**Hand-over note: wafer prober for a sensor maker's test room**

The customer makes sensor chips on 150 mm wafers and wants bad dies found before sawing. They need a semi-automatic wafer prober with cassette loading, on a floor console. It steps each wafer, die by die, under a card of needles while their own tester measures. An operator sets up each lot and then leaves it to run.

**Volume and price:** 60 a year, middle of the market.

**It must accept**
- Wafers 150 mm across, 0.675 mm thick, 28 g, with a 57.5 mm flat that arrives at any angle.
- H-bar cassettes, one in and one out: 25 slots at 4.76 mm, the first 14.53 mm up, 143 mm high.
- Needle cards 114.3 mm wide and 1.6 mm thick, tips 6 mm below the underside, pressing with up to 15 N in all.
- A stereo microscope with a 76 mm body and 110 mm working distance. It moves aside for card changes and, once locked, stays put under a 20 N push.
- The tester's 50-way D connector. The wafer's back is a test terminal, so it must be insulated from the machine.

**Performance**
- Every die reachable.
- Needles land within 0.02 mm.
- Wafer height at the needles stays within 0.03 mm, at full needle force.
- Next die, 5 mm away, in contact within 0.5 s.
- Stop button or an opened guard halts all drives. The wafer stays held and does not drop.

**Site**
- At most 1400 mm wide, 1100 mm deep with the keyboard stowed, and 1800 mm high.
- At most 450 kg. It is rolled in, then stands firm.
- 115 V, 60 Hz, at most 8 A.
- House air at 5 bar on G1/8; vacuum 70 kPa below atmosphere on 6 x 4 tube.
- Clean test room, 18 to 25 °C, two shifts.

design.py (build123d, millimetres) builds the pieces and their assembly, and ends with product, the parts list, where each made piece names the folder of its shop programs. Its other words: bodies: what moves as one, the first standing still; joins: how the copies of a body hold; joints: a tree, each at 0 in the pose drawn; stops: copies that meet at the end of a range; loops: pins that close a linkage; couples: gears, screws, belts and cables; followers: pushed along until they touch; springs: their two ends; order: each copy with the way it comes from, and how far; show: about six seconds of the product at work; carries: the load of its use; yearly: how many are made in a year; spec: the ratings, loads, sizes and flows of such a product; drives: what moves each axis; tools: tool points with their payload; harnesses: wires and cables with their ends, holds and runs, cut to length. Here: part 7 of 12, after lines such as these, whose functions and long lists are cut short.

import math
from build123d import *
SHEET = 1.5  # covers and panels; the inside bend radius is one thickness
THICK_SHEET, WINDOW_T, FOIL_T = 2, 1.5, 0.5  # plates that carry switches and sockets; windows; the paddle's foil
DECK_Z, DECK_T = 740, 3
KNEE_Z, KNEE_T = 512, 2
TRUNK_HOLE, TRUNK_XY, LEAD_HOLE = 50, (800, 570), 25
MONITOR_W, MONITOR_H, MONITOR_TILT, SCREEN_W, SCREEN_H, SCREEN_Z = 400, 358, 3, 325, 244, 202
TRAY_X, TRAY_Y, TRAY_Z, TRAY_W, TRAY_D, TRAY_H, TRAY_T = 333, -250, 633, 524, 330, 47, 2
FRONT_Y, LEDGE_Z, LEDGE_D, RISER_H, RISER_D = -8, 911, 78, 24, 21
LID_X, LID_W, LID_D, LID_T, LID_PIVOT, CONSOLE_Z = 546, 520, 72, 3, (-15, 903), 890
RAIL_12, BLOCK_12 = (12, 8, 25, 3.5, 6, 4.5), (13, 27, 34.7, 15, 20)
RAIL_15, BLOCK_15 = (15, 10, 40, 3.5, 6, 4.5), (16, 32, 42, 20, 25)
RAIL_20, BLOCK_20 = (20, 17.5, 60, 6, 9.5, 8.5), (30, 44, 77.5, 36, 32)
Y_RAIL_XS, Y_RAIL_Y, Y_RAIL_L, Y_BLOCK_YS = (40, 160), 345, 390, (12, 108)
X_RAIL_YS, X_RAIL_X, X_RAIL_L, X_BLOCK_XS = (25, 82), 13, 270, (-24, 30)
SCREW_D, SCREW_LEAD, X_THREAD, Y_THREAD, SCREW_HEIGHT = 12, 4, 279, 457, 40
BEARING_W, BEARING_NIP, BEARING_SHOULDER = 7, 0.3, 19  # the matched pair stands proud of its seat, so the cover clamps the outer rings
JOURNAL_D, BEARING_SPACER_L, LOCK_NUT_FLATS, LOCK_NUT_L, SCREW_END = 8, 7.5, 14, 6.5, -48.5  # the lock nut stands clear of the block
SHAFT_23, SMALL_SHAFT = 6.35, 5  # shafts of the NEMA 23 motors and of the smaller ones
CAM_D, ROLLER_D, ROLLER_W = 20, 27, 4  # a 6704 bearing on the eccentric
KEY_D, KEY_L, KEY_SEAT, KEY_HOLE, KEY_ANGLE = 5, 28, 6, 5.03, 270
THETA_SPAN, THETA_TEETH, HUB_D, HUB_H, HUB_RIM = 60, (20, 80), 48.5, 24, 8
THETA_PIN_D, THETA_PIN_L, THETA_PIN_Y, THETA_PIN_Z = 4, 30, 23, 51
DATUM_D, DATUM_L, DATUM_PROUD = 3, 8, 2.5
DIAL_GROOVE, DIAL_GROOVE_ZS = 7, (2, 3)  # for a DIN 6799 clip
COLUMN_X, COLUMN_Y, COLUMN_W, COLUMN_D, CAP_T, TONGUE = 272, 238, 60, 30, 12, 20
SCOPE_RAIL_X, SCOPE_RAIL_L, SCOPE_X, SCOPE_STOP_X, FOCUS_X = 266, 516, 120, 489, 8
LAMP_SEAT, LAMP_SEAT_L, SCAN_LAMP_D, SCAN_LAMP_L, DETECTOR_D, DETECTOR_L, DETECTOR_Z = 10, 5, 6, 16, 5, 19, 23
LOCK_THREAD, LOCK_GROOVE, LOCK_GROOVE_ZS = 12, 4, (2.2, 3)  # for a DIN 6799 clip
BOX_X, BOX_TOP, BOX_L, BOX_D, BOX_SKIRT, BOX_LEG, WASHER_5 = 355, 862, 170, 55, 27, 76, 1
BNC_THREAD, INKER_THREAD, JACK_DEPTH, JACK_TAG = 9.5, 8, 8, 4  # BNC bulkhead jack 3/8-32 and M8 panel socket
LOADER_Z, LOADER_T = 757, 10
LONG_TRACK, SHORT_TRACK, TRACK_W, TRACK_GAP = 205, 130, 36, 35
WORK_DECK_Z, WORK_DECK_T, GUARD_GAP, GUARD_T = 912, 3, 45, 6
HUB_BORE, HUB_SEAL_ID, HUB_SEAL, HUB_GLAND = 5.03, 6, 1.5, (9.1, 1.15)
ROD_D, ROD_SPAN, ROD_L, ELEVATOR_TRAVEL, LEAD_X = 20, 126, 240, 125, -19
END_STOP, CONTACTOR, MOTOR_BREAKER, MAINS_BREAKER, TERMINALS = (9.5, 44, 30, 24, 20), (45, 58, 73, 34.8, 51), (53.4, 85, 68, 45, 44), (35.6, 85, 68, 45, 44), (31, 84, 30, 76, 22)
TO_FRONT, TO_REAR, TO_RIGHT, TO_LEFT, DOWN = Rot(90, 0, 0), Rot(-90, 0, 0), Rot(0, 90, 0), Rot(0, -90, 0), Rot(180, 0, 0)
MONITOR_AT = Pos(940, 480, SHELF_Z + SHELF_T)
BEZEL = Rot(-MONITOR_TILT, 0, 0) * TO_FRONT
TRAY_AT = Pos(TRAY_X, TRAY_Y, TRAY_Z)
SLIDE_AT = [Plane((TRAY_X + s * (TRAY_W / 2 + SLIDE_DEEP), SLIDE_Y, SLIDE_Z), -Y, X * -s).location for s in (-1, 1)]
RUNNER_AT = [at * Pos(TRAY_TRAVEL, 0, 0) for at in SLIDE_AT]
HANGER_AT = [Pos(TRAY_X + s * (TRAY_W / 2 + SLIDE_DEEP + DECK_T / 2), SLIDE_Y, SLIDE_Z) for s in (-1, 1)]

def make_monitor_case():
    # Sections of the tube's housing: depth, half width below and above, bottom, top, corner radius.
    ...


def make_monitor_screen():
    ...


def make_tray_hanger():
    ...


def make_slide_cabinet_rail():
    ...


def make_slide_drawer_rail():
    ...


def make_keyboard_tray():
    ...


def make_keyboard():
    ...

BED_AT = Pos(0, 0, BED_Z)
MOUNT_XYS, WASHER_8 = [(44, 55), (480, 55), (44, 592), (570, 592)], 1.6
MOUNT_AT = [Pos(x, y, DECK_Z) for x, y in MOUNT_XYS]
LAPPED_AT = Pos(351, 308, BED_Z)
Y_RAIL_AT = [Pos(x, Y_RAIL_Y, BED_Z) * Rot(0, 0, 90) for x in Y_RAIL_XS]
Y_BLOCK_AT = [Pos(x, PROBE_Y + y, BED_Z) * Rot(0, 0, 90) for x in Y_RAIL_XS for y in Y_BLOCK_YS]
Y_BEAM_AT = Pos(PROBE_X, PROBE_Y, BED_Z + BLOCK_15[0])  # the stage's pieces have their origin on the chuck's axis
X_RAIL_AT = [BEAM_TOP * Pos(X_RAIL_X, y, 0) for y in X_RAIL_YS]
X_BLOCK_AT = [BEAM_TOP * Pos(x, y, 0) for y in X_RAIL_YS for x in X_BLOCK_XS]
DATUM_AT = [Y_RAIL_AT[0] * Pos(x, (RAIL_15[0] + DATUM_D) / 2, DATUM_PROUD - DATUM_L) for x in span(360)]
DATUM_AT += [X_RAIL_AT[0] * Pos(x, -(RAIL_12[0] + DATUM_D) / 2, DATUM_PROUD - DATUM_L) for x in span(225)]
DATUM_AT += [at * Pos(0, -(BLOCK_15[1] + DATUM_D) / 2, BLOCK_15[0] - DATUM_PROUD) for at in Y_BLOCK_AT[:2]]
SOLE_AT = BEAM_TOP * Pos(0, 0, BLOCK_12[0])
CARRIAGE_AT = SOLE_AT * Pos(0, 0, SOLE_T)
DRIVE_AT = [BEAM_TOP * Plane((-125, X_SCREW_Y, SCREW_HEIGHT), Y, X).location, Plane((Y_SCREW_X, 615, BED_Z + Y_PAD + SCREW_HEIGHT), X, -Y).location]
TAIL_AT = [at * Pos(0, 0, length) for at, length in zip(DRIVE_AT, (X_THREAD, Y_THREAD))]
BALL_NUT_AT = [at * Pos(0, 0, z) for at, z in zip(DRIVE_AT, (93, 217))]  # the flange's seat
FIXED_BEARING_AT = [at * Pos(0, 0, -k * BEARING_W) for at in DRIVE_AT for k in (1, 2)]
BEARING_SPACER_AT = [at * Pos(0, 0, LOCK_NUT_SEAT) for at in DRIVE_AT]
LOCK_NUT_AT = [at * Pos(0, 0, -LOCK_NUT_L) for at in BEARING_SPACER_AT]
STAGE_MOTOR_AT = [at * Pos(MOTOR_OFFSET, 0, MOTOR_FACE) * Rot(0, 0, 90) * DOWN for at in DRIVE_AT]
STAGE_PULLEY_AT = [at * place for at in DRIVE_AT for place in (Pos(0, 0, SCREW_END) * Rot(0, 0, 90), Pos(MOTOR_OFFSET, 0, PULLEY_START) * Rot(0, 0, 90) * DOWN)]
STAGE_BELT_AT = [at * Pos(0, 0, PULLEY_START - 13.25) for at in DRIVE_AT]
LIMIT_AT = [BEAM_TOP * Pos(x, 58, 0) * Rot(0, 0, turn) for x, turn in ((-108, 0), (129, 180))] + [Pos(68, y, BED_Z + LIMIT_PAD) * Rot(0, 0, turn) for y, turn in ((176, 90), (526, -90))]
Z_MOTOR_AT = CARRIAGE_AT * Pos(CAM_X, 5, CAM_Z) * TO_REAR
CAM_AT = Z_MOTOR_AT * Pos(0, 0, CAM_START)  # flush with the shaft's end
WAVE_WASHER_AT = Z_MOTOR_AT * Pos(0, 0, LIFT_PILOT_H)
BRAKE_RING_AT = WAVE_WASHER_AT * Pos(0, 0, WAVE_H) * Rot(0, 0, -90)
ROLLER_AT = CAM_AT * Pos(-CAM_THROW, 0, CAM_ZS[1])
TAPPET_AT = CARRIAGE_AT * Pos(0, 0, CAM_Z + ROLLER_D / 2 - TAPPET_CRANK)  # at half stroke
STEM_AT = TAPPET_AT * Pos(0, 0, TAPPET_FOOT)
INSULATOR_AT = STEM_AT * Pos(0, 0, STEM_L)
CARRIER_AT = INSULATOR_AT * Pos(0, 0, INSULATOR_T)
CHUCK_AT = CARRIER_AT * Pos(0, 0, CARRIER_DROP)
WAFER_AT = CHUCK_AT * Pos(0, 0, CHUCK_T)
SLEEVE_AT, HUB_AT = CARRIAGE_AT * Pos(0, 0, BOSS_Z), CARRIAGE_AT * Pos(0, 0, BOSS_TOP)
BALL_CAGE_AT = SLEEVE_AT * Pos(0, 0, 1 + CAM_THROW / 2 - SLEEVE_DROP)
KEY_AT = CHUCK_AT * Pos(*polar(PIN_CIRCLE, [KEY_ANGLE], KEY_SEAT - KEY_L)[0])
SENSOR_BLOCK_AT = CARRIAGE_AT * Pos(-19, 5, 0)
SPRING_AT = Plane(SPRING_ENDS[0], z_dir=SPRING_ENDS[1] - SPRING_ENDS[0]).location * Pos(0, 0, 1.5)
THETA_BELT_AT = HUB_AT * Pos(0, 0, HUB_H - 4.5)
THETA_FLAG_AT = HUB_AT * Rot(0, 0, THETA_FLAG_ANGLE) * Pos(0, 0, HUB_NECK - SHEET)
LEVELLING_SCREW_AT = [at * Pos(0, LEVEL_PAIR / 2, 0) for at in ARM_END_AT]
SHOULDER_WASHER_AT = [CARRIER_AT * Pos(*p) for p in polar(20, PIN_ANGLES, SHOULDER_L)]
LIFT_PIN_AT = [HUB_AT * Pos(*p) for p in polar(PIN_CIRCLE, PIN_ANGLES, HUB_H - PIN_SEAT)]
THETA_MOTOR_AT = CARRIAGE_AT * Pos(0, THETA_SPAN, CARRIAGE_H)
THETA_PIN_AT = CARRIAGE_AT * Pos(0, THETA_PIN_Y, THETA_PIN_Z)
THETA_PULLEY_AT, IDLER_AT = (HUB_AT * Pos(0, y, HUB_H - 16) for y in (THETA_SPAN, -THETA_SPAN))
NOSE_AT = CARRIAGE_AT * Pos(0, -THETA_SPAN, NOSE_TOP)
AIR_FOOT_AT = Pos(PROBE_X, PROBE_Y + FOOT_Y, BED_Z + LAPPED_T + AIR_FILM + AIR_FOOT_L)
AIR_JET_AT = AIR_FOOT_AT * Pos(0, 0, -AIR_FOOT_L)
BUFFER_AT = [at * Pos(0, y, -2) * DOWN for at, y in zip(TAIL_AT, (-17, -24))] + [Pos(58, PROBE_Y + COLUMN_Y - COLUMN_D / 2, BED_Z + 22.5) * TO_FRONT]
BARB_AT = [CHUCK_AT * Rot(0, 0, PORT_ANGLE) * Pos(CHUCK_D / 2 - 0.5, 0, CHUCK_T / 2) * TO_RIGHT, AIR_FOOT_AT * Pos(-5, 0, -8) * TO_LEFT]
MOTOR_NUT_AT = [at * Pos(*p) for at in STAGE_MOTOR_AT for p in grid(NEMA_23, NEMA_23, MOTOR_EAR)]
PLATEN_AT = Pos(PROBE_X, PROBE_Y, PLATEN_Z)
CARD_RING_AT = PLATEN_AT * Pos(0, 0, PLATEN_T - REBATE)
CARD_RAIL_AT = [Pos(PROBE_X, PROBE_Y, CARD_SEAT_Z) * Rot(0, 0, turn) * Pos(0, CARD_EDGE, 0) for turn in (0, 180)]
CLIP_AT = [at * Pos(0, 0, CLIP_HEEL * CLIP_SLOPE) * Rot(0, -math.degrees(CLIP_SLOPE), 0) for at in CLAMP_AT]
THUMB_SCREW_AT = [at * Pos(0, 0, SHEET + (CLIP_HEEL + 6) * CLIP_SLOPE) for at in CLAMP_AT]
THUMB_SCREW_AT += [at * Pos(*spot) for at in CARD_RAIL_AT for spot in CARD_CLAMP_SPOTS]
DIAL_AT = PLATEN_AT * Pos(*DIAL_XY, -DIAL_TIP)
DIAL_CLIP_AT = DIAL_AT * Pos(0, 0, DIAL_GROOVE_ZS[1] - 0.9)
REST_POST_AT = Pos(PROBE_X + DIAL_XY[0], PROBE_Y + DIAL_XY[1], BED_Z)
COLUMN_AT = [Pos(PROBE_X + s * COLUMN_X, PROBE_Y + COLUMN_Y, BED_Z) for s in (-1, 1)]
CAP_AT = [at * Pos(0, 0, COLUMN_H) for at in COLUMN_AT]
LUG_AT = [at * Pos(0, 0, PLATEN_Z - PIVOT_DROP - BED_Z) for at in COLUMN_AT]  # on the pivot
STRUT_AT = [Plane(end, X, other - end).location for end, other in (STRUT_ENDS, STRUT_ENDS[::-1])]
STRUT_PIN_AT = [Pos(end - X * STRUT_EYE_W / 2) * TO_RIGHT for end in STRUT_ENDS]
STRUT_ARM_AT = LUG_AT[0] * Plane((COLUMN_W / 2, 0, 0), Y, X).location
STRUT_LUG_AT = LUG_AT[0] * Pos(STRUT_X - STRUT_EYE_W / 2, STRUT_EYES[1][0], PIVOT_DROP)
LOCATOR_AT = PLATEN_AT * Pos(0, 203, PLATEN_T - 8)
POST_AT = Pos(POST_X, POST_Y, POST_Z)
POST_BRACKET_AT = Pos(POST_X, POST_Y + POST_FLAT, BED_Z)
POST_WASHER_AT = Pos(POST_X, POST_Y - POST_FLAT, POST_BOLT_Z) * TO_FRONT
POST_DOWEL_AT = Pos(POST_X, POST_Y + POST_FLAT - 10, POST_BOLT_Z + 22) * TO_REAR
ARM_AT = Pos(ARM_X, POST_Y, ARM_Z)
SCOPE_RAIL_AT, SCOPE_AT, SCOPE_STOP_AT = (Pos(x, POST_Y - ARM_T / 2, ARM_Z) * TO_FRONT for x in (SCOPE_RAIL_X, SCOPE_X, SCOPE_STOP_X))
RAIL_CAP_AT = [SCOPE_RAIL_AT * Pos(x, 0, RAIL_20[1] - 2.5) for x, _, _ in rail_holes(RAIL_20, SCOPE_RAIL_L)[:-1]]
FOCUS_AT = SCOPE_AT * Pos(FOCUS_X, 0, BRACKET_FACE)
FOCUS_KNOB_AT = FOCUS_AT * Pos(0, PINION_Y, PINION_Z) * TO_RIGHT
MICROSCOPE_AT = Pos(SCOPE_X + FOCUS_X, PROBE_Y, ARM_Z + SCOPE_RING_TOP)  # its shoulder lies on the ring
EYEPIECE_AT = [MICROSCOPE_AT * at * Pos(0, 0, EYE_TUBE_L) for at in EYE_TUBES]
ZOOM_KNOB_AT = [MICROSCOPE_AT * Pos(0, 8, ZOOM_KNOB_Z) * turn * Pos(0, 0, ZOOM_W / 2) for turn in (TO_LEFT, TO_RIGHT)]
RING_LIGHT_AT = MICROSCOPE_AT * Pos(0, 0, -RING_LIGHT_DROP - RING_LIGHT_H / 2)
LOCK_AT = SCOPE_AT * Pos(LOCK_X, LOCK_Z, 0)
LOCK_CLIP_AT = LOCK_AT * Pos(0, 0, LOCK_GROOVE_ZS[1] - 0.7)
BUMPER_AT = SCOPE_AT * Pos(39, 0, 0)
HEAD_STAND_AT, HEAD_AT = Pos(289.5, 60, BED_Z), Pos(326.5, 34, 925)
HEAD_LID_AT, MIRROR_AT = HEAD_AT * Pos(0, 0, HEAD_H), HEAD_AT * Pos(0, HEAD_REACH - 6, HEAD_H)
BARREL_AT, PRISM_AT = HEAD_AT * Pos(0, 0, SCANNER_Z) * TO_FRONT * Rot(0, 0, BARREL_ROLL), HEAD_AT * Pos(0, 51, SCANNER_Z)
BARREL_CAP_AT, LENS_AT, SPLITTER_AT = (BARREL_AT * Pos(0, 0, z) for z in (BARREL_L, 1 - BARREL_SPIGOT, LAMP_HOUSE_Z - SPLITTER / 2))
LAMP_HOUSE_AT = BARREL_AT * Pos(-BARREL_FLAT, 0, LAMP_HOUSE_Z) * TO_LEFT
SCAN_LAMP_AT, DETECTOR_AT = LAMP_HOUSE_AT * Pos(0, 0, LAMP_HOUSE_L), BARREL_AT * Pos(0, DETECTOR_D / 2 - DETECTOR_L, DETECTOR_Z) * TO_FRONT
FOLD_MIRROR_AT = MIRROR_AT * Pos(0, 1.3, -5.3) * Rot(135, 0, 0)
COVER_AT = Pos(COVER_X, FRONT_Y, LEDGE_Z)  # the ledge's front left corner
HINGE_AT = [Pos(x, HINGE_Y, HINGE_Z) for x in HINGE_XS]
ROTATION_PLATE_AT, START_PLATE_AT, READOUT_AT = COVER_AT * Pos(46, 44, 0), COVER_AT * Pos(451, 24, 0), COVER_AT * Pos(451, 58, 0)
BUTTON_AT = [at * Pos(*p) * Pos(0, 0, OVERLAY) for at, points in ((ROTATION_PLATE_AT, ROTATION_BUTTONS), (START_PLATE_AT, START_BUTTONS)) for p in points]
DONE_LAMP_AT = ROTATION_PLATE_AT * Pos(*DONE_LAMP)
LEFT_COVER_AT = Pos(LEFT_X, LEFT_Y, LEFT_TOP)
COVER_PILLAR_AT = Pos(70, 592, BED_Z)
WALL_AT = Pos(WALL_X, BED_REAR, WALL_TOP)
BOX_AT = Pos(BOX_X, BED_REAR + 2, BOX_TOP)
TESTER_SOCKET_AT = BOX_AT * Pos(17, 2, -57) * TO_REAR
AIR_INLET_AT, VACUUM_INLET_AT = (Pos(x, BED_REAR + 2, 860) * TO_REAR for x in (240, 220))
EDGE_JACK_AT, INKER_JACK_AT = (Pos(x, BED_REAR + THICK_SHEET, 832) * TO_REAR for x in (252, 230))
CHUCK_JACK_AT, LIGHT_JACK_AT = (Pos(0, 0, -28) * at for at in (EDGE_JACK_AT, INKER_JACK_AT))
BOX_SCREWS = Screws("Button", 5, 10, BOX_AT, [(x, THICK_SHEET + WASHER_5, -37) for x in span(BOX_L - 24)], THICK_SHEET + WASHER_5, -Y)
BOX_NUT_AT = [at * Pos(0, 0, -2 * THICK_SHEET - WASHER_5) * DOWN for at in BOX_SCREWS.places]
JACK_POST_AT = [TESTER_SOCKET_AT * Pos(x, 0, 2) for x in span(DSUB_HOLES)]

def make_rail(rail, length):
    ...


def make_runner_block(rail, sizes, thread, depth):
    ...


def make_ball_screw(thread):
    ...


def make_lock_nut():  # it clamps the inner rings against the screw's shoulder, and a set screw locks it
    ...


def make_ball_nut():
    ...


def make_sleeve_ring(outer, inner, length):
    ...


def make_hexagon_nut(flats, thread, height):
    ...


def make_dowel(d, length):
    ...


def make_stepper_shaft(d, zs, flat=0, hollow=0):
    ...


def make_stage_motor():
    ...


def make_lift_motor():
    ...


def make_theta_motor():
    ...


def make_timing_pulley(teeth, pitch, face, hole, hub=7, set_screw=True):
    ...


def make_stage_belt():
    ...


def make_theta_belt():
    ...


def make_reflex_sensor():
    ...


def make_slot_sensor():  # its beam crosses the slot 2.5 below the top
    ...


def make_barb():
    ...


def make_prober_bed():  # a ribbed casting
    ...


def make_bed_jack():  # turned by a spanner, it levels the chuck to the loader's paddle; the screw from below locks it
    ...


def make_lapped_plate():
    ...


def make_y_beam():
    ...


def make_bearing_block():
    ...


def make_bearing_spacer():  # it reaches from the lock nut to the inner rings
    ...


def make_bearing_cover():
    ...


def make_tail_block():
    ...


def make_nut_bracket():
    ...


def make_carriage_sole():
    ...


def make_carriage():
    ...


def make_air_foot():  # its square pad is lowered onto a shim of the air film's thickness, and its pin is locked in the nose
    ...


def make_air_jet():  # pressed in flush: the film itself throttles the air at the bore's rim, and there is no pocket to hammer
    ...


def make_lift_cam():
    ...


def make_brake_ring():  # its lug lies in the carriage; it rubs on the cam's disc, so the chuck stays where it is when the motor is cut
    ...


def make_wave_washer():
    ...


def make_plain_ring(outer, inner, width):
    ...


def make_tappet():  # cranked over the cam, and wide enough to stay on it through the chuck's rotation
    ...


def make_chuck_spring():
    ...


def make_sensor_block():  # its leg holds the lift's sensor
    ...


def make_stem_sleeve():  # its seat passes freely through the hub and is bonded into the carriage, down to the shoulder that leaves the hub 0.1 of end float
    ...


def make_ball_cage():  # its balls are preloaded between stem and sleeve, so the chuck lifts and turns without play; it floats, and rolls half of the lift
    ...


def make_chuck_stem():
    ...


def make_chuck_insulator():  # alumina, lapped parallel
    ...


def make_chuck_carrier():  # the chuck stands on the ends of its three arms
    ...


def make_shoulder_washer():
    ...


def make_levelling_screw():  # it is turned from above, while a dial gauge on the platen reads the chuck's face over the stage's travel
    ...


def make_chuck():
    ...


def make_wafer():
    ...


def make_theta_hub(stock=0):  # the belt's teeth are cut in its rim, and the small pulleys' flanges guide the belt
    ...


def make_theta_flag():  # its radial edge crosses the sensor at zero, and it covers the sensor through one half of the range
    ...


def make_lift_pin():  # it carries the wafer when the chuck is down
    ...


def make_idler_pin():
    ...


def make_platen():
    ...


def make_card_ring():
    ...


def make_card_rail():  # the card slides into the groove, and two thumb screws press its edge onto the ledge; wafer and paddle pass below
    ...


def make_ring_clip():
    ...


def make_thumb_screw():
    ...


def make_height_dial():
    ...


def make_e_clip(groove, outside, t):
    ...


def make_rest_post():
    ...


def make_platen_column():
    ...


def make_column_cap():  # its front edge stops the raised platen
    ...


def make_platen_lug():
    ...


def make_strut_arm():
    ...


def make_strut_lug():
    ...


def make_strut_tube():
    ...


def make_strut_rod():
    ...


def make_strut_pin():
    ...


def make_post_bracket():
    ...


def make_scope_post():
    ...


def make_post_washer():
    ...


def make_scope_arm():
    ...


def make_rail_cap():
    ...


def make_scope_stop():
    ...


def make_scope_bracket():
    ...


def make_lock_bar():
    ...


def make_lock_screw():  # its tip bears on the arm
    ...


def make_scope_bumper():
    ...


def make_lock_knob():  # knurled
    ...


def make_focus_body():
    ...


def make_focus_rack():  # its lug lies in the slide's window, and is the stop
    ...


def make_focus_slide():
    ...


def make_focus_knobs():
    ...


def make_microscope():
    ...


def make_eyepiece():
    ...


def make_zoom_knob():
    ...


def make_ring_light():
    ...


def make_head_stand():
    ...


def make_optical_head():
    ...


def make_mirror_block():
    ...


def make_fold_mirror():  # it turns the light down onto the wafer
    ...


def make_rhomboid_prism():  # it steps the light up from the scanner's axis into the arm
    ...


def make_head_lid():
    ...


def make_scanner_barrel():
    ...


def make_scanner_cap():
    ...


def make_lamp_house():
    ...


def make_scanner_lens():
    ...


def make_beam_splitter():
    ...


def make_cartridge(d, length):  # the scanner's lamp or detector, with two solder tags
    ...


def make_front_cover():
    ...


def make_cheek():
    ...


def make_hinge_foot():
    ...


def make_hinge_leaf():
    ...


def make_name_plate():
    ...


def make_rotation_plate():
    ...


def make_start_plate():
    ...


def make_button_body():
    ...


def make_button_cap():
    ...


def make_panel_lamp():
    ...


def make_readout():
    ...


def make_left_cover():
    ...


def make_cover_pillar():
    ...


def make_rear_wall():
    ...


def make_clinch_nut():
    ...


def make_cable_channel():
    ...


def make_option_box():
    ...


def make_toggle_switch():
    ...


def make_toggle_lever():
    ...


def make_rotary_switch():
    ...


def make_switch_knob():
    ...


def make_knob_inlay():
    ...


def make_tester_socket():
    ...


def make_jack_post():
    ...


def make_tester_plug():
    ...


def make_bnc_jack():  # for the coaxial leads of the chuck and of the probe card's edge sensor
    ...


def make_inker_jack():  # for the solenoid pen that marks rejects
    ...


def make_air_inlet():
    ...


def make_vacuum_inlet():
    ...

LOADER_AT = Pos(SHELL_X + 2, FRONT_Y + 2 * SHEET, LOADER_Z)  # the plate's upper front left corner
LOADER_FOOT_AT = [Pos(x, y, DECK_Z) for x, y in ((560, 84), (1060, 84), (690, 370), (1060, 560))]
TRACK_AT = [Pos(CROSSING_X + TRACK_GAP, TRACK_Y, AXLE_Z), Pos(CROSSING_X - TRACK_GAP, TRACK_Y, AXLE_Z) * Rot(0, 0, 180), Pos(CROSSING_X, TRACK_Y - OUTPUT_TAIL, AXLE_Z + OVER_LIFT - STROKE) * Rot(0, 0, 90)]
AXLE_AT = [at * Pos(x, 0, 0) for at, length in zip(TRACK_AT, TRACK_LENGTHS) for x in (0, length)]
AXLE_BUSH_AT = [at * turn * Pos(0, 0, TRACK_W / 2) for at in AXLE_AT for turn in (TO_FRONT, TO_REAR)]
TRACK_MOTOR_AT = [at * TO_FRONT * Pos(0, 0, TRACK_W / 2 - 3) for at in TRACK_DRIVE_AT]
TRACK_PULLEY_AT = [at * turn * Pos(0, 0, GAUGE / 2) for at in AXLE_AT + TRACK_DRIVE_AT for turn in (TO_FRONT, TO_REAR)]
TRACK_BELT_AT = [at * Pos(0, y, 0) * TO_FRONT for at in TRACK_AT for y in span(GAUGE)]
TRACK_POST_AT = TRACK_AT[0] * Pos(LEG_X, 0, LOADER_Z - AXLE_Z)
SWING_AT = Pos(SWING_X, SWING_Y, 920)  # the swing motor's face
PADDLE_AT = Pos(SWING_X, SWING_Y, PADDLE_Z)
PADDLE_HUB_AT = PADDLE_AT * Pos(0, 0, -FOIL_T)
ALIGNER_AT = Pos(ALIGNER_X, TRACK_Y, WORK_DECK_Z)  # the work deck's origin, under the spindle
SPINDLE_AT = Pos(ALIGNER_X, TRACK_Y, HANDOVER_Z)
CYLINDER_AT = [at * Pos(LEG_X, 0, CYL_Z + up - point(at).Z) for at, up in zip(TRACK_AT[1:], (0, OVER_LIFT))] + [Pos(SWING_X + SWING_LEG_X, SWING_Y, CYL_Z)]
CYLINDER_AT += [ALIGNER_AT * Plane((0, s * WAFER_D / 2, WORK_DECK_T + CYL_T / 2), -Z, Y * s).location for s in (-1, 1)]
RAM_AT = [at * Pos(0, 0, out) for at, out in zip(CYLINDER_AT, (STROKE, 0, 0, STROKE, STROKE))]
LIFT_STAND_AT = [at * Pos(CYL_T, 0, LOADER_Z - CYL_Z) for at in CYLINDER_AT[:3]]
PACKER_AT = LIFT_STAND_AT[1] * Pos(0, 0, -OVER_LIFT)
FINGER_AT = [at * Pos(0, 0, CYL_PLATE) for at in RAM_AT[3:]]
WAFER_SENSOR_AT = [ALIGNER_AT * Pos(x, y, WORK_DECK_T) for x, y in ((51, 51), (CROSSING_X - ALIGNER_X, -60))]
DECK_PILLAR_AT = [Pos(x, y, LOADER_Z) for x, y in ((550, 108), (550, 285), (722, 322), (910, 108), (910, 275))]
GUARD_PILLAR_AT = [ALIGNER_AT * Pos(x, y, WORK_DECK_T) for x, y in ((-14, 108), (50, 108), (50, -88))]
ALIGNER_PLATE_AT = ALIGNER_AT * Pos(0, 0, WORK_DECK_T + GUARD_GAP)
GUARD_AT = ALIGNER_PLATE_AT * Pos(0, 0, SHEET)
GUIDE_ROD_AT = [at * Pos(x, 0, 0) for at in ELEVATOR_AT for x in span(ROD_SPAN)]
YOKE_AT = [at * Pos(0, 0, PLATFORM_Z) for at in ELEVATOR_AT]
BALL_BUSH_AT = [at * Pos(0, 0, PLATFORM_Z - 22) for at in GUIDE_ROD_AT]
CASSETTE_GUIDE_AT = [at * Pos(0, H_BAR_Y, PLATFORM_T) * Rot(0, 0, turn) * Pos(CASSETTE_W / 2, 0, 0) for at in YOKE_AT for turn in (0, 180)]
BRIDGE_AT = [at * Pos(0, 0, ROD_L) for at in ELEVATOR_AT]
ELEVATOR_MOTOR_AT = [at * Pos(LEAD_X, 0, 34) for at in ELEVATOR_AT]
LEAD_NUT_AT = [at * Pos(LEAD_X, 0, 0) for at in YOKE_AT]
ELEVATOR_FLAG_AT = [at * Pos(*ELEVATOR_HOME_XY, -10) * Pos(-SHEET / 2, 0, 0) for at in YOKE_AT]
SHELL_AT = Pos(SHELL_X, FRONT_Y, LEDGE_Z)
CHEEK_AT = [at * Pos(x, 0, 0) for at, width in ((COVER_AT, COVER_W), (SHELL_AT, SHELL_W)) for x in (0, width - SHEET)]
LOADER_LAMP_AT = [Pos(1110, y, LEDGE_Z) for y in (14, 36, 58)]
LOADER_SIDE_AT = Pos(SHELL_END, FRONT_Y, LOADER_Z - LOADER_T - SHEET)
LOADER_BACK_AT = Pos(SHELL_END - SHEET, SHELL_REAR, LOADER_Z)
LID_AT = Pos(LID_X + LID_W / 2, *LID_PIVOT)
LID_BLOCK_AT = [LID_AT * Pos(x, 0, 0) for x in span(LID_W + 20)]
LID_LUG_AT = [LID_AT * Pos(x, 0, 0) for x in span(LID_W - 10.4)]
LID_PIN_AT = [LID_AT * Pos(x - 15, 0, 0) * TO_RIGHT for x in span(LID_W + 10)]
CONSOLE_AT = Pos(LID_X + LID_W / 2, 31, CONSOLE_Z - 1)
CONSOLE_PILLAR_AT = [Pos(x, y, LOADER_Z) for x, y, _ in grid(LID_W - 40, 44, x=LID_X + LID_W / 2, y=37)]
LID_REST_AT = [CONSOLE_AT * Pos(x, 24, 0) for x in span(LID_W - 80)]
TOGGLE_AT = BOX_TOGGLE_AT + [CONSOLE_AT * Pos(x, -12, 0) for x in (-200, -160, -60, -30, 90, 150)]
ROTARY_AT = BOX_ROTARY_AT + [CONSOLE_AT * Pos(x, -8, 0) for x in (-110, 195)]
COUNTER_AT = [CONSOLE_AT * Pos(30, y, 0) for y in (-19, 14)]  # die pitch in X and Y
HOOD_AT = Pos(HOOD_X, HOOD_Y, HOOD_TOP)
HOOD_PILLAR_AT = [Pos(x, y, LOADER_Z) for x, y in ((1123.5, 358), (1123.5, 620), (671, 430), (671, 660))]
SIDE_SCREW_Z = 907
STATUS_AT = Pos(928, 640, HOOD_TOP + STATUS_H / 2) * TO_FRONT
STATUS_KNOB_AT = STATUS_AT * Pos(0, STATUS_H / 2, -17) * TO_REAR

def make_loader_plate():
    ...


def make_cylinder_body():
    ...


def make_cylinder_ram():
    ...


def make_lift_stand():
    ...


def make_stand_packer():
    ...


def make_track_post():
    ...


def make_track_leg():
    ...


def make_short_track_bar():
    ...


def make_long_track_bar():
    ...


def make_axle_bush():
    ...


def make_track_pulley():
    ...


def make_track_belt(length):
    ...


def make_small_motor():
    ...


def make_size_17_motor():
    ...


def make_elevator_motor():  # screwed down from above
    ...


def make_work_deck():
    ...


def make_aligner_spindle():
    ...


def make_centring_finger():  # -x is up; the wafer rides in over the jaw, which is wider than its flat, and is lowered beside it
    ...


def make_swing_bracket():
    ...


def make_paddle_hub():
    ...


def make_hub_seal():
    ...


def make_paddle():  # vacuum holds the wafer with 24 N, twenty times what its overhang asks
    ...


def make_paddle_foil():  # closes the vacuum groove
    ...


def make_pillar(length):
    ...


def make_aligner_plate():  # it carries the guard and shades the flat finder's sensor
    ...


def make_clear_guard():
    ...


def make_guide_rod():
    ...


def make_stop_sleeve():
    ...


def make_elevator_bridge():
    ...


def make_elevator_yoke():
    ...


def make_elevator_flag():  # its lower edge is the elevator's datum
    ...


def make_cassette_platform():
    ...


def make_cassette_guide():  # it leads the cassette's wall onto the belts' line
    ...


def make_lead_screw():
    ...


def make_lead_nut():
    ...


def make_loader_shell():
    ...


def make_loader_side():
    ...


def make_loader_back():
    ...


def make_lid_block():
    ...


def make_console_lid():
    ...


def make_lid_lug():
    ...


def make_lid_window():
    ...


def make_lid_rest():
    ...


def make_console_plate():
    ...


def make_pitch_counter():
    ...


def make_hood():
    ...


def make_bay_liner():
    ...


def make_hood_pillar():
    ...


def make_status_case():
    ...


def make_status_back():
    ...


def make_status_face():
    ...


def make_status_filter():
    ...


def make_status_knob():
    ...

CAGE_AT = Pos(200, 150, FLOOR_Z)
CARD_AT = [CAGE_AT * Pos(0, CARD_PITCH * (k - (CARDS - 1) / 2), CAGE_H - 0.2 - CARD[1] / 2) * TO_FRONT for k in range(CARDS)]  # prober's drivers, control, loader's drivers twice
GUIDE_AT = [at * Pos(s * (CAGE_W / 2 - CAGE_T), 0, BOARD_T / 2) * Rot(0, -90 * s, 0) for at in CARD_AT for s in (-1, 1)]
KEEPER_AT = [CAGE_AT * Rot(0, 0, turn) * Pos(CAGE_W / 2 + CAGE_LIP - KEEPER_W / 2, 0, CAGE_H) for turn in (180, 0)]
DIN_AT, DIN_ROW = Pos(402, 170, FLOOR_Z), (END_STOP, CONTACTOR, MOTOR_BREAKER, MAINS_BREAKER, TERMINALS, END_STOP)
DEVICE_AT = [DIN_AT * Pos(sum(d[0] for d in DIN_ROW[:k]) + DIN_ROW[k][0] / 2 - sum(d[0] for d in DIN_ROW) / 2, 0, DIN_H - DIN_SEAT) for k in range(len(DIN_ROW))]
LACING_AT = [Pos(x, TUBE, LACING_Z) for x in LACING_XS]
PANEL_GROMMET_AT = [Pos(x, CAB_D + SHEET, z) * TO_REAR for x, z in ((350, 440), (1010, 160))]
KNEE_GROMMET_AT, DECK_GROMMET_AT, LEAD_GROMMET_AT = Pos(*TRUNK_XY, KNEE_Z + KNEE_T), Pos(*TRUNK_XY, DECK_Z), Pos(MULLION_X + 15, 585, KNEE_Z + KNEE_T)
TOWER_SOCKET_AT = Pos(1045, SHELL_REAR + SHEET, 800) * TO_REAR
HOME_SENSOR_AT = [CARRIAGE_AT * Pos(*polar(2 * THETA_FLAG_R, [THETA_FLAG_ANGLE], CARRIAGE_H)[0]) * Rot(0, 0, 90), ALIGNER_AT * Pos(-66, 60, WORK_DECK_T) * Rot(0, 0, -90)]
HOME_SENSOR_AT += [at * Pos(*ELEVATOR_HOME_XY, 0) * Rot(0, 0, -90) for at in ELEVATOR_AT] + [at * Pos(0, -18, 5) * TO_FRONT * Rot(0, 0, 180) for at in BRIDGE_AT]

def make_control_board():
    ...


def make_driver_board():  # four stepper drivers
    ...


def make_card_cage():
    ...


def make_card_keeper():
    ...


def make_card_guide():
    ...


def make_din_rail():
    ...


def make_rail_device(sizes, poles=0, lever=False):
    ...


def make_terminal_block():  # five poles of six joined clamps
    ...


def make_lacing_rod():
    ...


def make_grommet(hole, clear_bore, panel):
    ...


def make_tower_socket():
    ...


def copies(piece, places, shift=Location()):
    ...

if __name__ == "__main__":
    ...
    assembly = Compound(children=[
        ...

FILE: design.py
        MONITOR_AT * make_monitor_case(),  # Monitor case-1
        MONITOR_AT * BEZEL * Pos(0, SCREEN_Z, -6) * make_monitor_screen(),  # Monitor screen-1
        *copies(make_tray_hanger(), HANGER_AT),  # Tray hanger
        *copies(make_slide_cabinet_rail(), SLIDE_AT),  # Tray slide
        *copies(make_slide_drawer_rail(), RUNNER_AT),  # Tray runner
        TRAY_AT * make_keyboard_tray(),  # Keyboard tray-1
        TRAY_AT * Pos(0, 6, TRAY_T) * make_keyboard(),  # Keyboard-1

        BED_AT * make_prober_bed(),  # Prober bed-1
        *copies(make_bed_jack(), MOUNT_AT),  # Bed jack
        *copies(make_sleeve_ring(16, 8.4, WASHER_8), MOUNT_AT, Pos(0, 0, -DECK_T - WASHER_8)),  # Washer M8
        LAPPED_AT * make_lapped_plate(),  # Lapped plate-1
        *copies(make_rail(RAIL_15, Y_RAIL_L), Y_RAIL_AT),  # Y rail
        *copies(make_runner_block(RAIL_15, BLOCK_15, 3, 4), Y_BLOCK_AT),  # Y block
        Y_BEAM_AT * make_y_beam(),  # Y beam-1
        *copies(make_rail(RAIL_12, X_RAIL_L), X_RAIL_AT),  # X rail
        *copies(make_runner_block(RAIL_12, BLOCK_12, 3, 3.7), X_BLOCK_AT),  # X block
        DRIVE_AT[0] * make_ball_screw(X_THREAD),  # X ball screw-1
        DRIVE_AT[1] * make_ball_screw(Y_THREAD),  # Y ball screw-1
        BALL_NUT_AT[0] * make_ball_nut(),  # X ball nut-1
        BALL_NUT_AT[1] * make_ball_nut(),  # Y ball nut-1
        BALL_NUT_AT[1] * make_nut_bracket(),  # Nut bracket-1
        *copies(make_bearing_block(), DRIVE_AT),  # Bearing block
        *copies(make_bearing_spacer(), BEARING_SPACER_AT),  # Bearing spacer
        *copies(make_bearing_cover(), DRIVE_AT),  # Bearing cover
        *copies(make_tail_block(), TAIL_AT),  # Tail block
        *copies(make_sleeve_ring(22, 12.6, BEARING_W), TAIL_AT),  # Bearing outer ring
        *copies(make_sleeve_ring(12.5, JOURNAL_D, BEARING_W), TAIL_AT),  # Bearing inner ring
        *copies(make_sleeve_ring(22, 12.6, BEARING_W), FIXED_BEARING_AT),  # Fixed bearing outer ring
        *copies(make_sleeve_ring(12.5, JOURNAL_D, BEARING_W), FIXED_BEARING_AT),  # Fixed bearing inner ring
        *copies(make_lock_nut(), LOCK_NUT_AT),  # Bearing lock nut
        *copies(make_stage_motor(), STAGE_MOTOR_AT),  # Stage motor
        *copies(make_stepper_shaft(SHAFT_23, (-50, 21), 15), STAGE_MOTOR_AT),  # Stage motor shaft
        *copies(make_timing_pulley(20, 3, 10.5, SHAFT_23), STAGE_PULLEY_AT),  # Stage pulley
        *copies(make_stage_belt(), STAGE_BELT_AT),  # Stage belt
        *copies(make_hexagon_nut(7, 4, 3.2), MOTOR_NUT_AT),  # Motor nut
        *copies(make_reflex_sensor(), LIMIT_AT + HOME_SENSOR_AT[:1]),  # Limit sensor
        *copies(make_reflex_sensor(), WAFER_SENSOR_AT + HOME_SENSOR_AT[1:2] + HOME_SENSOR_AT[4:]),  # Reflex sensor
        *copies(make_slot_sensor(), HOME_SENSOR_AT[2:4]),  # Slot sensor
        SOLE_AT * make_carriage_sole(),  # Carriage sole-1
        CARRIAGE_AT * make_carriage(),  # Carriage-1
        AIR_FOOT_AT * make_air_foot(),  # Air foot-1
        AIR_JET_AT * make_air_jet(),  # Air jet-1
        *copies(make_dowel(10, 2.5), BUFFER_AT[:2]),  # Short buffer
        BUFFER_AT[2] * make_dowel(10, 12),  # Long buffer-1
        *copies(make_barb(), BARB_AT),  # Hose barb
        Z_MOTOR_AT * make_lift_motor(),  # Lift motor-1
        Z_MOTOR_AT * make_stepper_shaft(SHAFT_23, (-40, 21), 15),  # Lift motor shaft-1
        WAVE_WASHER_AT * make_wave_washer(),  # Brake wave washer-1
        BRAKE_RING_AT * make_brake_ring(),  # Brake ring-1
        CAM_AT * make_lift_cam(),  # Lift cam-1
        ROLLER_AT * make_plain_ring(CAM_D + 3.45, CAM_D, ROLLER_W),  # Roller inner ring-1
        ROLLER_AT * make_plain_ring(ROLLER_D, ROLLER_D - 3.45, ROLLER_W),  # Roller outer ring-1
        BALL_CAGE_AT * make_ball_cage(),  # Ball cage-1
        KEY_AT * make_dowel(KEY_D, KEY_L),  # Chuck key-1
        SPRING_AT * make_chuck_spring(),  # Chuck spring-1
        SENSOR_BLOCK_AT * make_sensor_block(),  # Sensor block-1
        *copies(make_dowel(DATUM_D, DATUM_L), DATUM_AT),  # Datum pin
        TAPPET_AT * make_tappet(),  # Tappet-1
        SLEEVE_AT * make_stem_sleeve(),  # Stem sleeve-1
        STEM_AT * make_chuck_stem(),  # Chuck stem-1
        INSULATOR_AT * make_chuck_insulator(),  # Chuck insulator-1
        CARRIER_AT * make_chuck_carrier(),  # Chuck carrier-1
        *copies(make_shoulder_washer(), SHOULDER_WASHER_AT),  # Shoulder washer
        *copies(make_levelling_screw(), LEVELLING_SCREW_AT),  # Levelling screw
        CHUCK_AT * make_chuck(),  # Chuck-1
        WAFER_AT * make_wafer(),  # Wafer-1
        HUB_AT * make_theta_hub(),  # Theta hub-1
        THETA_FLAG_AT * make_theta_flag(),  # Theta flag-1
        *copies(make_lift_pin(), LIFT_PIN_AT),  # Lift pin
        THETA_MOTOR_AT * make_theta_motor(),  # Theta motor-1
        THETA_MOTOR_AT * make_stepper_shaft(SMALL_SHAFT, (-15, 31), 15),  # Theta motor shaft-1
        THETA_PULLEY_AT * make_timing_pulley(THETA_TEETH[0], 2, 7, 5),  # Theta pulley-1
        IDLER_AT * make_timing_pulley(THETA_TEETH[0], 2, 7, 5, set_screw=False),  # Theta idler-1
        NOSE_AT * make_sleeve_ring(10, 5.1, 10.95),  # Idler spacer-1
        NOSE_AT * make_idler_pin(),  # Idler pin-1
        THETA_BELT_AT * make_theta_belt(),  # Theta belt-1
        THETA_PIN_AT * make_dowel(THETA_PIN_D, THETA_PIN_L),  # Theta stop pin-1

        PLATEN_AT * make_platen(),  # Platen-1
        CARD_RING_AT * make_card_ring(),  # Card ring-1
        *copies(make_card_rail(), CARD_RAIL_AT),  # Card rail
        *copies(make_ring_clip(), CLIP_AT),  # Ring clip
        *copies(make_thumb_screw(), THUMB_SCREW_AT),  # Thumb screw
        LOCATOR_AT * make_dowel(4, 20),  # Locating pin-1
        DIAL_AT * make_height_dial(),  # Height dial-1
        DIAL_CLIP_AT * make_e_clip(DIAL_GROOVE, 14, 0.9),  # Dial clip-1
        REST_POST_AT * make_rest_post(),  # Rest post-1
        *copies(make_platen_column(), COLUMN_AT),  # Platen column
        *copies(make_column_cap(), CAP_AT),  # Column cap
        *copies(make_platen_lug(), LUG_AT),  # Platen lug
        STRUT_ARM_AT * make_strut_arm(),  # Strut arm-1
        STRUT_LUG_AT * make_strut_lug(),  # Strut lug-1
        STRUT_AT[0] * make_strut_tube(),  # Strut tube-1
        STRUT_AT[1] * make_strut_rod(),  # Strut rod-1
        *copies(make_strut_pin(), STRUT_PIN_AT),  # Strut pin
        *copies(make_dowel(8, COLUMN_W), LUG_AT, Pos(-COLUMN_W / 2, 0, 0) * TO_RIGHT),  # Platen pivot
        POST_BRACKET_AT * make_post_bracket(),  # Post bracket-1
        POST_AT * make_scope_post(),  # Scope post-1
        POST_WASHER_AT * make_post_washer(),  # Post washer-1
        POST_DOWEL_AT * make_dowel(6, 20),  # Post dowel-1
        ARM_AT * make_scope_arm(),  # Scope arm-1
        SCOPE_RAIL_AT * make_rail(RAIL_20, SCOPE_RAIL_L),  # Scope rail-1
        *copies(make_rail_cap(), RAIL_CAP_AT),  # Rail cap
        SCOPE_AT * make_runner_block(RAIL_20, BLOCK_20, 5, 6),  # Scope block-1
        SCOPE_STOP_AT * make_scope_stop(),  # Scope stop-1
        SCOPE_AT * make_scope_bracket(),  # Scope bracket-1
        BUMPER_AT * make_scope_bumper(),  # Scope bumper-1
        LOCK_AT * make_lock_knob(),  # Lock knob-1
        LOCK_AT * make_lock_bar(),  # Lock bar-1
        LOCK_AT * make_lock_screw(),  # Lock screw-1
        LOCK_CLIP_AT * make_e_clip(LOCK_GROOVE, 9, 0.7),  # Lock clip-1
        FOCUS_AT * make_focus_body(),  # Focus body-1
        FOCUS_AT * make_focus_slide(),  # Focus slide-1
        FOCUS_KNOB_AT * make_focus_knobs(),  # Focus knobs-1
        FOCUS_AT * make_focus_rack(),  # Focus rack-1
        MICROSCOPE_AT * make_microscope(),  # Microscope-1
        *copies(make_eyepiece(), EYEPIECE_AT),  # Eyepiece
        *copies(make_zoom_knob(), ZOOM_KNOB_AT),  # Zoom knob
        RING_LIGHT_AT * make_ring_light(),  # Ring light-1
        HEAD_STAND_AT * make_head_stand(),  # Head stand-1
        HEAD_AT * make_optical_head(),  # Optical head-1
        HEAD_LID_AT * make_head_lid(),  # Head lid-1
        MIRROR_AT * make_mirror_block(),  # Mirror block-1
        FOLD_MIRROR_AT * make_fold_mirror(),  # Fold mirror-1
        PRISM_AT * make_rhomboid_prism(),  # Rhomboid prism-1
        BARREL_AT * make_scanner_barrel(),  # Scanner barrel-1
        BARREL_CAP_AT * make_scanner_cap(),  # Scanner cap-1
        LAMP_HOUSE_AT * make_lamp_house(),  # Lamp house-1
        LENS_AT * make_scanner_lens(),  # Scanner lens-1
        SPLITTER_AT * make_beam_splitter(),  # Beam splitter-1
        SCAN_LAMP_AT * make_cartridge(SCAN_LAMP_D, SCAN_LAMP_L),  # Scanner lamp-1
        DETECTOR_AT * make_cartridge(DETECTOR_D, DETECTOR_L),  # Scanner detector-1
        COVER_AT * make_front_cover(),  # Front cover-1
        *copies(make_cheek(), CHEEK_AT),  # Cheek
        *copies(make_hinge_foot(), HINGE_AT),  # Hinge foot
        *copies(make_hinge_leaf(), HINGE_AT),  # Hinge leaf

        COVER_AT * Pos(120, 0, -118) * TO_FRONT * make_name_plate(),  # Name plate-1
        ROTATION_PLATE_AT * make_rotation_plate(),  # Rotation plate-1
        START_PLATE_AT * make_start_plate(),  # Start plate-1
        *copies(make_button_body(), BUTTON_AT[:2]),  # Push button
        BUTTON_AT[2] * make_button_body(),  # Start button-1
        BUTTON_AT[3] * make_button_body(),  # Stop button-1
        *copies(make_button_cap(), BUTTON_AT[:2]),  # Rotation button cap
        BUTTON_AT[2] * make_button_cap(),  # Start button cap-1
        BUTTON_AT[3] * make_button_cap(),  # Stop button cap-1
        *copies(make_panel_lamp(), [DONE_LAMP_AT] + LOADER_LAMP_AT),  # Panel lamp
        READOUT_AT * make_readout(),  # Readout-1
        LEFT_COVER_AT * make_left_cover(),  # Left cover-1
        COVER_PILLAR_AT * make_cover_pillar(),  # Cover pillar-1
        WALL_AT * make_rear_wall(),  # Rear wall-1
        *copies(make_clinch_nut(), BOX_NUT_AT),  # Clinch nut
        *copies(make_plain_ring(10, 5.3, WASHER_5), BOX_SCREWS.places, Pos(0, 0, -WASHER_5)),  # Washer M5
        WALL_AT * make_cable_channel(),  # Cable channel-1
        BOX_AT * make_option_box(),  # Option box-1
        *copies(make_toggle_switch(), TOGGLE_AT),  # Toggle switch
        *copies(make_toggle_lever(), TOGGLE_AT),  # Toggle lever
        *copies(make_rotary_switch(), ROTARY_AT),  # Rotary switch
        *copies(make_hexagon_nut(9, 6, 2), TOGGLE_AT + ROTARY_AT),  # Switch nut
        *copies(make_switch_knob(), ROTARY_AT),  # Switch knob
        *copies(make_knob_inlay(), ROTARY_AT),  # Knob inlay
        TESTER_SOCKET_AT * make_tester_socket(),  # Tester socket-1
        TESTER_SOCKET_AT * make_tester_plug(),  # Tester plug-1
        *copies(make_jack_post(), JACK_POST_AT),  # Jack post
        AIR_INLET_AT * make_air_inlet(),  # Air inlet-1
        AIR_INLET_AT * Pos(0, 0, -6) * make_hexagon_nut(16, 12, 4),  # Air inlet nut-1
        VACUUM_INLET_AT * make_vacuum_inlet(),  # Vacuum inlet-1
        VACUUM_INLET_AT * Pos(0, 0, -5) * make_hexagon_nut(11, 8, 3),  # Vacuum inlet nut-1
        EDGE_JACK_AT * make_bnc_jack(),  # Edge sensor jack-1
        EDGE_JACK_AT * Pos(0, 0, -THICK_SHEET) * DOWN * make_hexagon_nut(12.7, BNC_THREAD, 2.4),  # Edge jack nut-1
        CHUCK_JACK_AT * make_bnc_jack(),  # Chuck jack-1
        CHUCK_JACK_AT * Pos(0, 0, -THICK_SHEET) * DOWN * make_hexagon_nut(12.7, BNC_THREAD, 2.4),  # Chuck jack nut-1
        INKER_JACK_AT * make_inker_jack(),  # Inker jack-1
        INKER_JACK_AT * Pos(0, 0, -THICK_SHEET) * DOWN * make_hexagon_nut(10, INKER_THREAD, 2.5),  # Inker jack nut-1
        LIGHT_JACK_AT * make_inker_jack(),  # Light jack-1
        LIGHT_JACK_AT * Pos(0, 0, -THICK_SHEET) * DOWN * make_hexagon_nut(10, INKER_THREAD, 2.5),  # Light jack nut-1

        LOADER_AT * make_loader_plate(),  # Loader plate-1
        *copies(make_sleeve_ring(20, 6.6, LOADER_Z - LOADER_T - DECK_Z), LOADER_FOOT_AT),  # Loader spacer
        *copies(make_cylinder_body(), CYLINDER_AT),  # Air cylinder
        *copies(make_cylinder_ram(), RAM_AT),  # Cylinder ram
        *copies(make_lift_stand(), LIFT_STAND_AT),  # Lift stand
        PACKER_AT * make_stand_packer(),  # Stand packer-1
        TRACK_POST_AT * make_track_post(),  # Track post-1
        *copies(make_track_leg(), TRACK_AT),  # Track leg
        TRACK_AT[0] * make_short_track_bar(),  # Short track bar-1
        *copies(make_long_track_bar(), TRACK_AT[1:]),  # Long track bar
        *copies(make_axle_bush(), AXLE_BUSH_AT),  # Axle bush
        *copies(make_dowel(5, 50), AXLE_AT, Pos(0, -25, 0) * TO_REAR),  # Track axle
        *copies(make_track_pulley(), TRACK_PULLEY_AT),  # Track pulley
        *copies(make_track_belt(SHORT_TRACK), TRACK_BELT_AT[:2]),  # Short track belt
        *copies(make_track_belt(LONG_TRACK), TRACK_BELT_AT[2:]),  # Long track belt
        *copies(make_small_motor(), TRACK_MOTOR_AT),  # Track motor
        *copies(make_stepper_shaft(SMALL_SHAFT, (-40, 10)), TRACK_MOTOR_AT),  # Track motor shaft
        ALIGNER_AT * make_work_deck(),  # Work deck-1
        *copies(make_pillar(WORK_DECK_Z - LOADER_Z), DECK_PILLAR_AT),  # Deck pillar
        ALIGNER_AT * make_small_motor(),  # Spindle motor-1
        ALIGNER_AT * make_stepper_shaft(SMALL_SHAFT, (-40, 20), hollow=2),  # Spindle motor shaft-1
        SPINDLE_AT * make_aligner_spindle(),  # Aligner spindle-1
        *copies(make_centring_finger(), FINGER_AT),  # Centring finger
        SWING_AT * make_swing_bracket(),  # Swing bracket-1
        SWING_AT * make_size_17_motor(),  # Swing motor-1
        SWING_AT * make_stepper_shaft(SMALL_SHAFT, (-42, 20), hollow=2),  # Swing motor shaft-1
        PADDLE_HUB_AT * make_paddle_hub(),  # Paddle hub-1
        PADDLE_HUB_AT * Pos(0, 0, -HUB_GLAND[1] / 2) * make_hub_seal(),  # Hub seal-1
        PADDLE_AT * make_paddle(),  # Paddle-1
        PADDLE_AT * make_paddle_foil(),  # Paddle foil-1
        *copies(make_pillar(GUARD_GAP), GUARD_PILLAR_AT),  # Guard pillar
        ALIGNER_PLATE_AT * make_aligner_plate(),  # Aligner plate-1
        GUARD_AT * make_clear_guard(),  # Clear guard-1
        *copies(make_guide_rod(), GUIDE_ROD_AT),  # Guide rod
        *copies(make_stop_sleeve(), GUIDE_ROD_AT),  # Stop sleeve
        *copies(make_elevator_bridge(), BRIDGE_AT),  # Elevator bridge
        *copies(make_elevator_yoke(), YOKE_AT),  # Elevator yoke
        *copies(make_elevator_flag(), ELEVATOR_FLAG_AT),  # Elevator flag
        *copies(make_sleeve_ring(32.01, ROD_D + 0.04, 42), BALL_BUSH_AT),  # Ball bush
        *copies(make_cassette_platform(), YOKE_AT),  # Cassette platform
        *copies(make_cassette_guide(), CASSETTE_GUIDE_AT),  # Cassette guide
        *copies(make_elevator_motor(), ELEVATOR_MOTOR_AT),  # Elevator motor
        *copies(make_lead_screw(), ELEVATOR_MOTOR_AT),  # Lead screw
        *copies(make_lead_nut(), LEAD_NUT_AT),  # Lead nut
        SHELL_AT * make_loader_shell(),  # Loader shell-1
        LOADER_SIDE_AT * make_loader_side(),  # Loader side-1
        HOOD_PILLAR_AT[0] * Pos(8, 0, SIDE_SCREW_Z - LOADER_Z) * TO_RIGHT * make_sleeve_ring(8, 4.3, 17),  # Side spacer-1
        LOADER_BACK_AT * make_loader_back(),  # Loader back-1
        *copies(make_lid_block(), LID_BLOCK_AT),  # Lid block
        *copies(make_dowel(4, 30), LID_PIN_AT),  # Lid pivot
        LID_AT * make_console_lid(),  # Console lid-1
        *copies(make_lid_lug(), LID_LUG_AT),  # Lid lug
        Pos(LID_X + LID_W / 2, FRONT_Y + (LID_D + 7) / 2, LEDGE_Z) * make_lid_window(),  # Lid window-1
        *copies(make_lid_rest(), LID_REST_AT),  # Lid rest
        CONSOLE_AT * make_console_plate(),  # Console plate-1
        *copies(make_pillar(CONSOLE_Z - 3 - LOADER_Z), CONSOLE_PILLAR_AT),  # Console pillar
        *copies(make_pitch_counter(), COUNTER_AT),  # Pitch counter
        HOOD_AT * make_hood(),  # Hood-1
        HOOD_AT * make_bay_liner(),  # Bay liner-1
        *copies(make_hood_pillar(), HOOD_PILLAR_AT),  # Hood pillar
        STATUS_AT * make_status_case(),  # Status case-1
        STATUS_AT * make_status_back(),  # Status back-1
        STATUS_AT * make_status_face(),  # Status face-1
        STATUS_AT * make_status_filter(),  # Status filter-1
        STATUS_KNOB_AT * make_status_knob(),  # Status knob-1

        CAGE_AT * make_card_cage(),  # Card cage-1
        *copies(make_card_guide(), GUIDE_AT),  # Card guide
        *copies(make_card_keeper(), KEEPER_AT),  # Card keeper
        CARD_AT[1] * make_control_board(),  # Control board-1
        *copies(make_driver_board(), CARD_AT[:1] + CARD_AT[2:]),  # Driver board
        DIN_AT * make_din_rail(),  # Mounting rail-1
        *copies(make_rail_device(END_STOP), DEVICE_AT[::5]),  # Rail end stop
        DEVICE_AT[1] * make_rail_device(CONTACTOR, 5),  # Contactor-1
        DEVICE_AT[2] * make_rail_device(MOTOR_BREAKER, 3, lever=True),  # Motor breaker-1
        DEVICE_AT[3] * make_rail_device(MAINS_BREAKER, 2, lever=True),  # Mains breaker-1
        DEVICE_AT[4] * make_terminal_block(),  # Terminal block-1
        *copies(make_lacing_rod(), LACING_AT),  # Lacing rod
        *copies(make_grommet(TRUNK_HOLE, 42, SHEET), PANEL_GROMMET_AT),  # Panel grommet
        KNEE_GROMMET_AT * make_grommet(TRUNK_HOLE, 42, KNEE_T),  # Knee grommet-1
        DECK_GROMMET_AT * make_grommet(TRUNK_HOLE, 42, DECK_T),  # Deck grommet-1
        LEAD_GROMMET_AT * make_grommet(LEAD_HOLE, 19, KNEE_T),  # Keyboard grommet-1
        TOWER_SOCKET_AT * make_tower_socket(),  # Tower socket-1
        TOWER_SOCKET_AT * Pos(0, 0, -SHEET - 3) * make_hexagon_nut(19, 16, 3),  # Socket nut-1
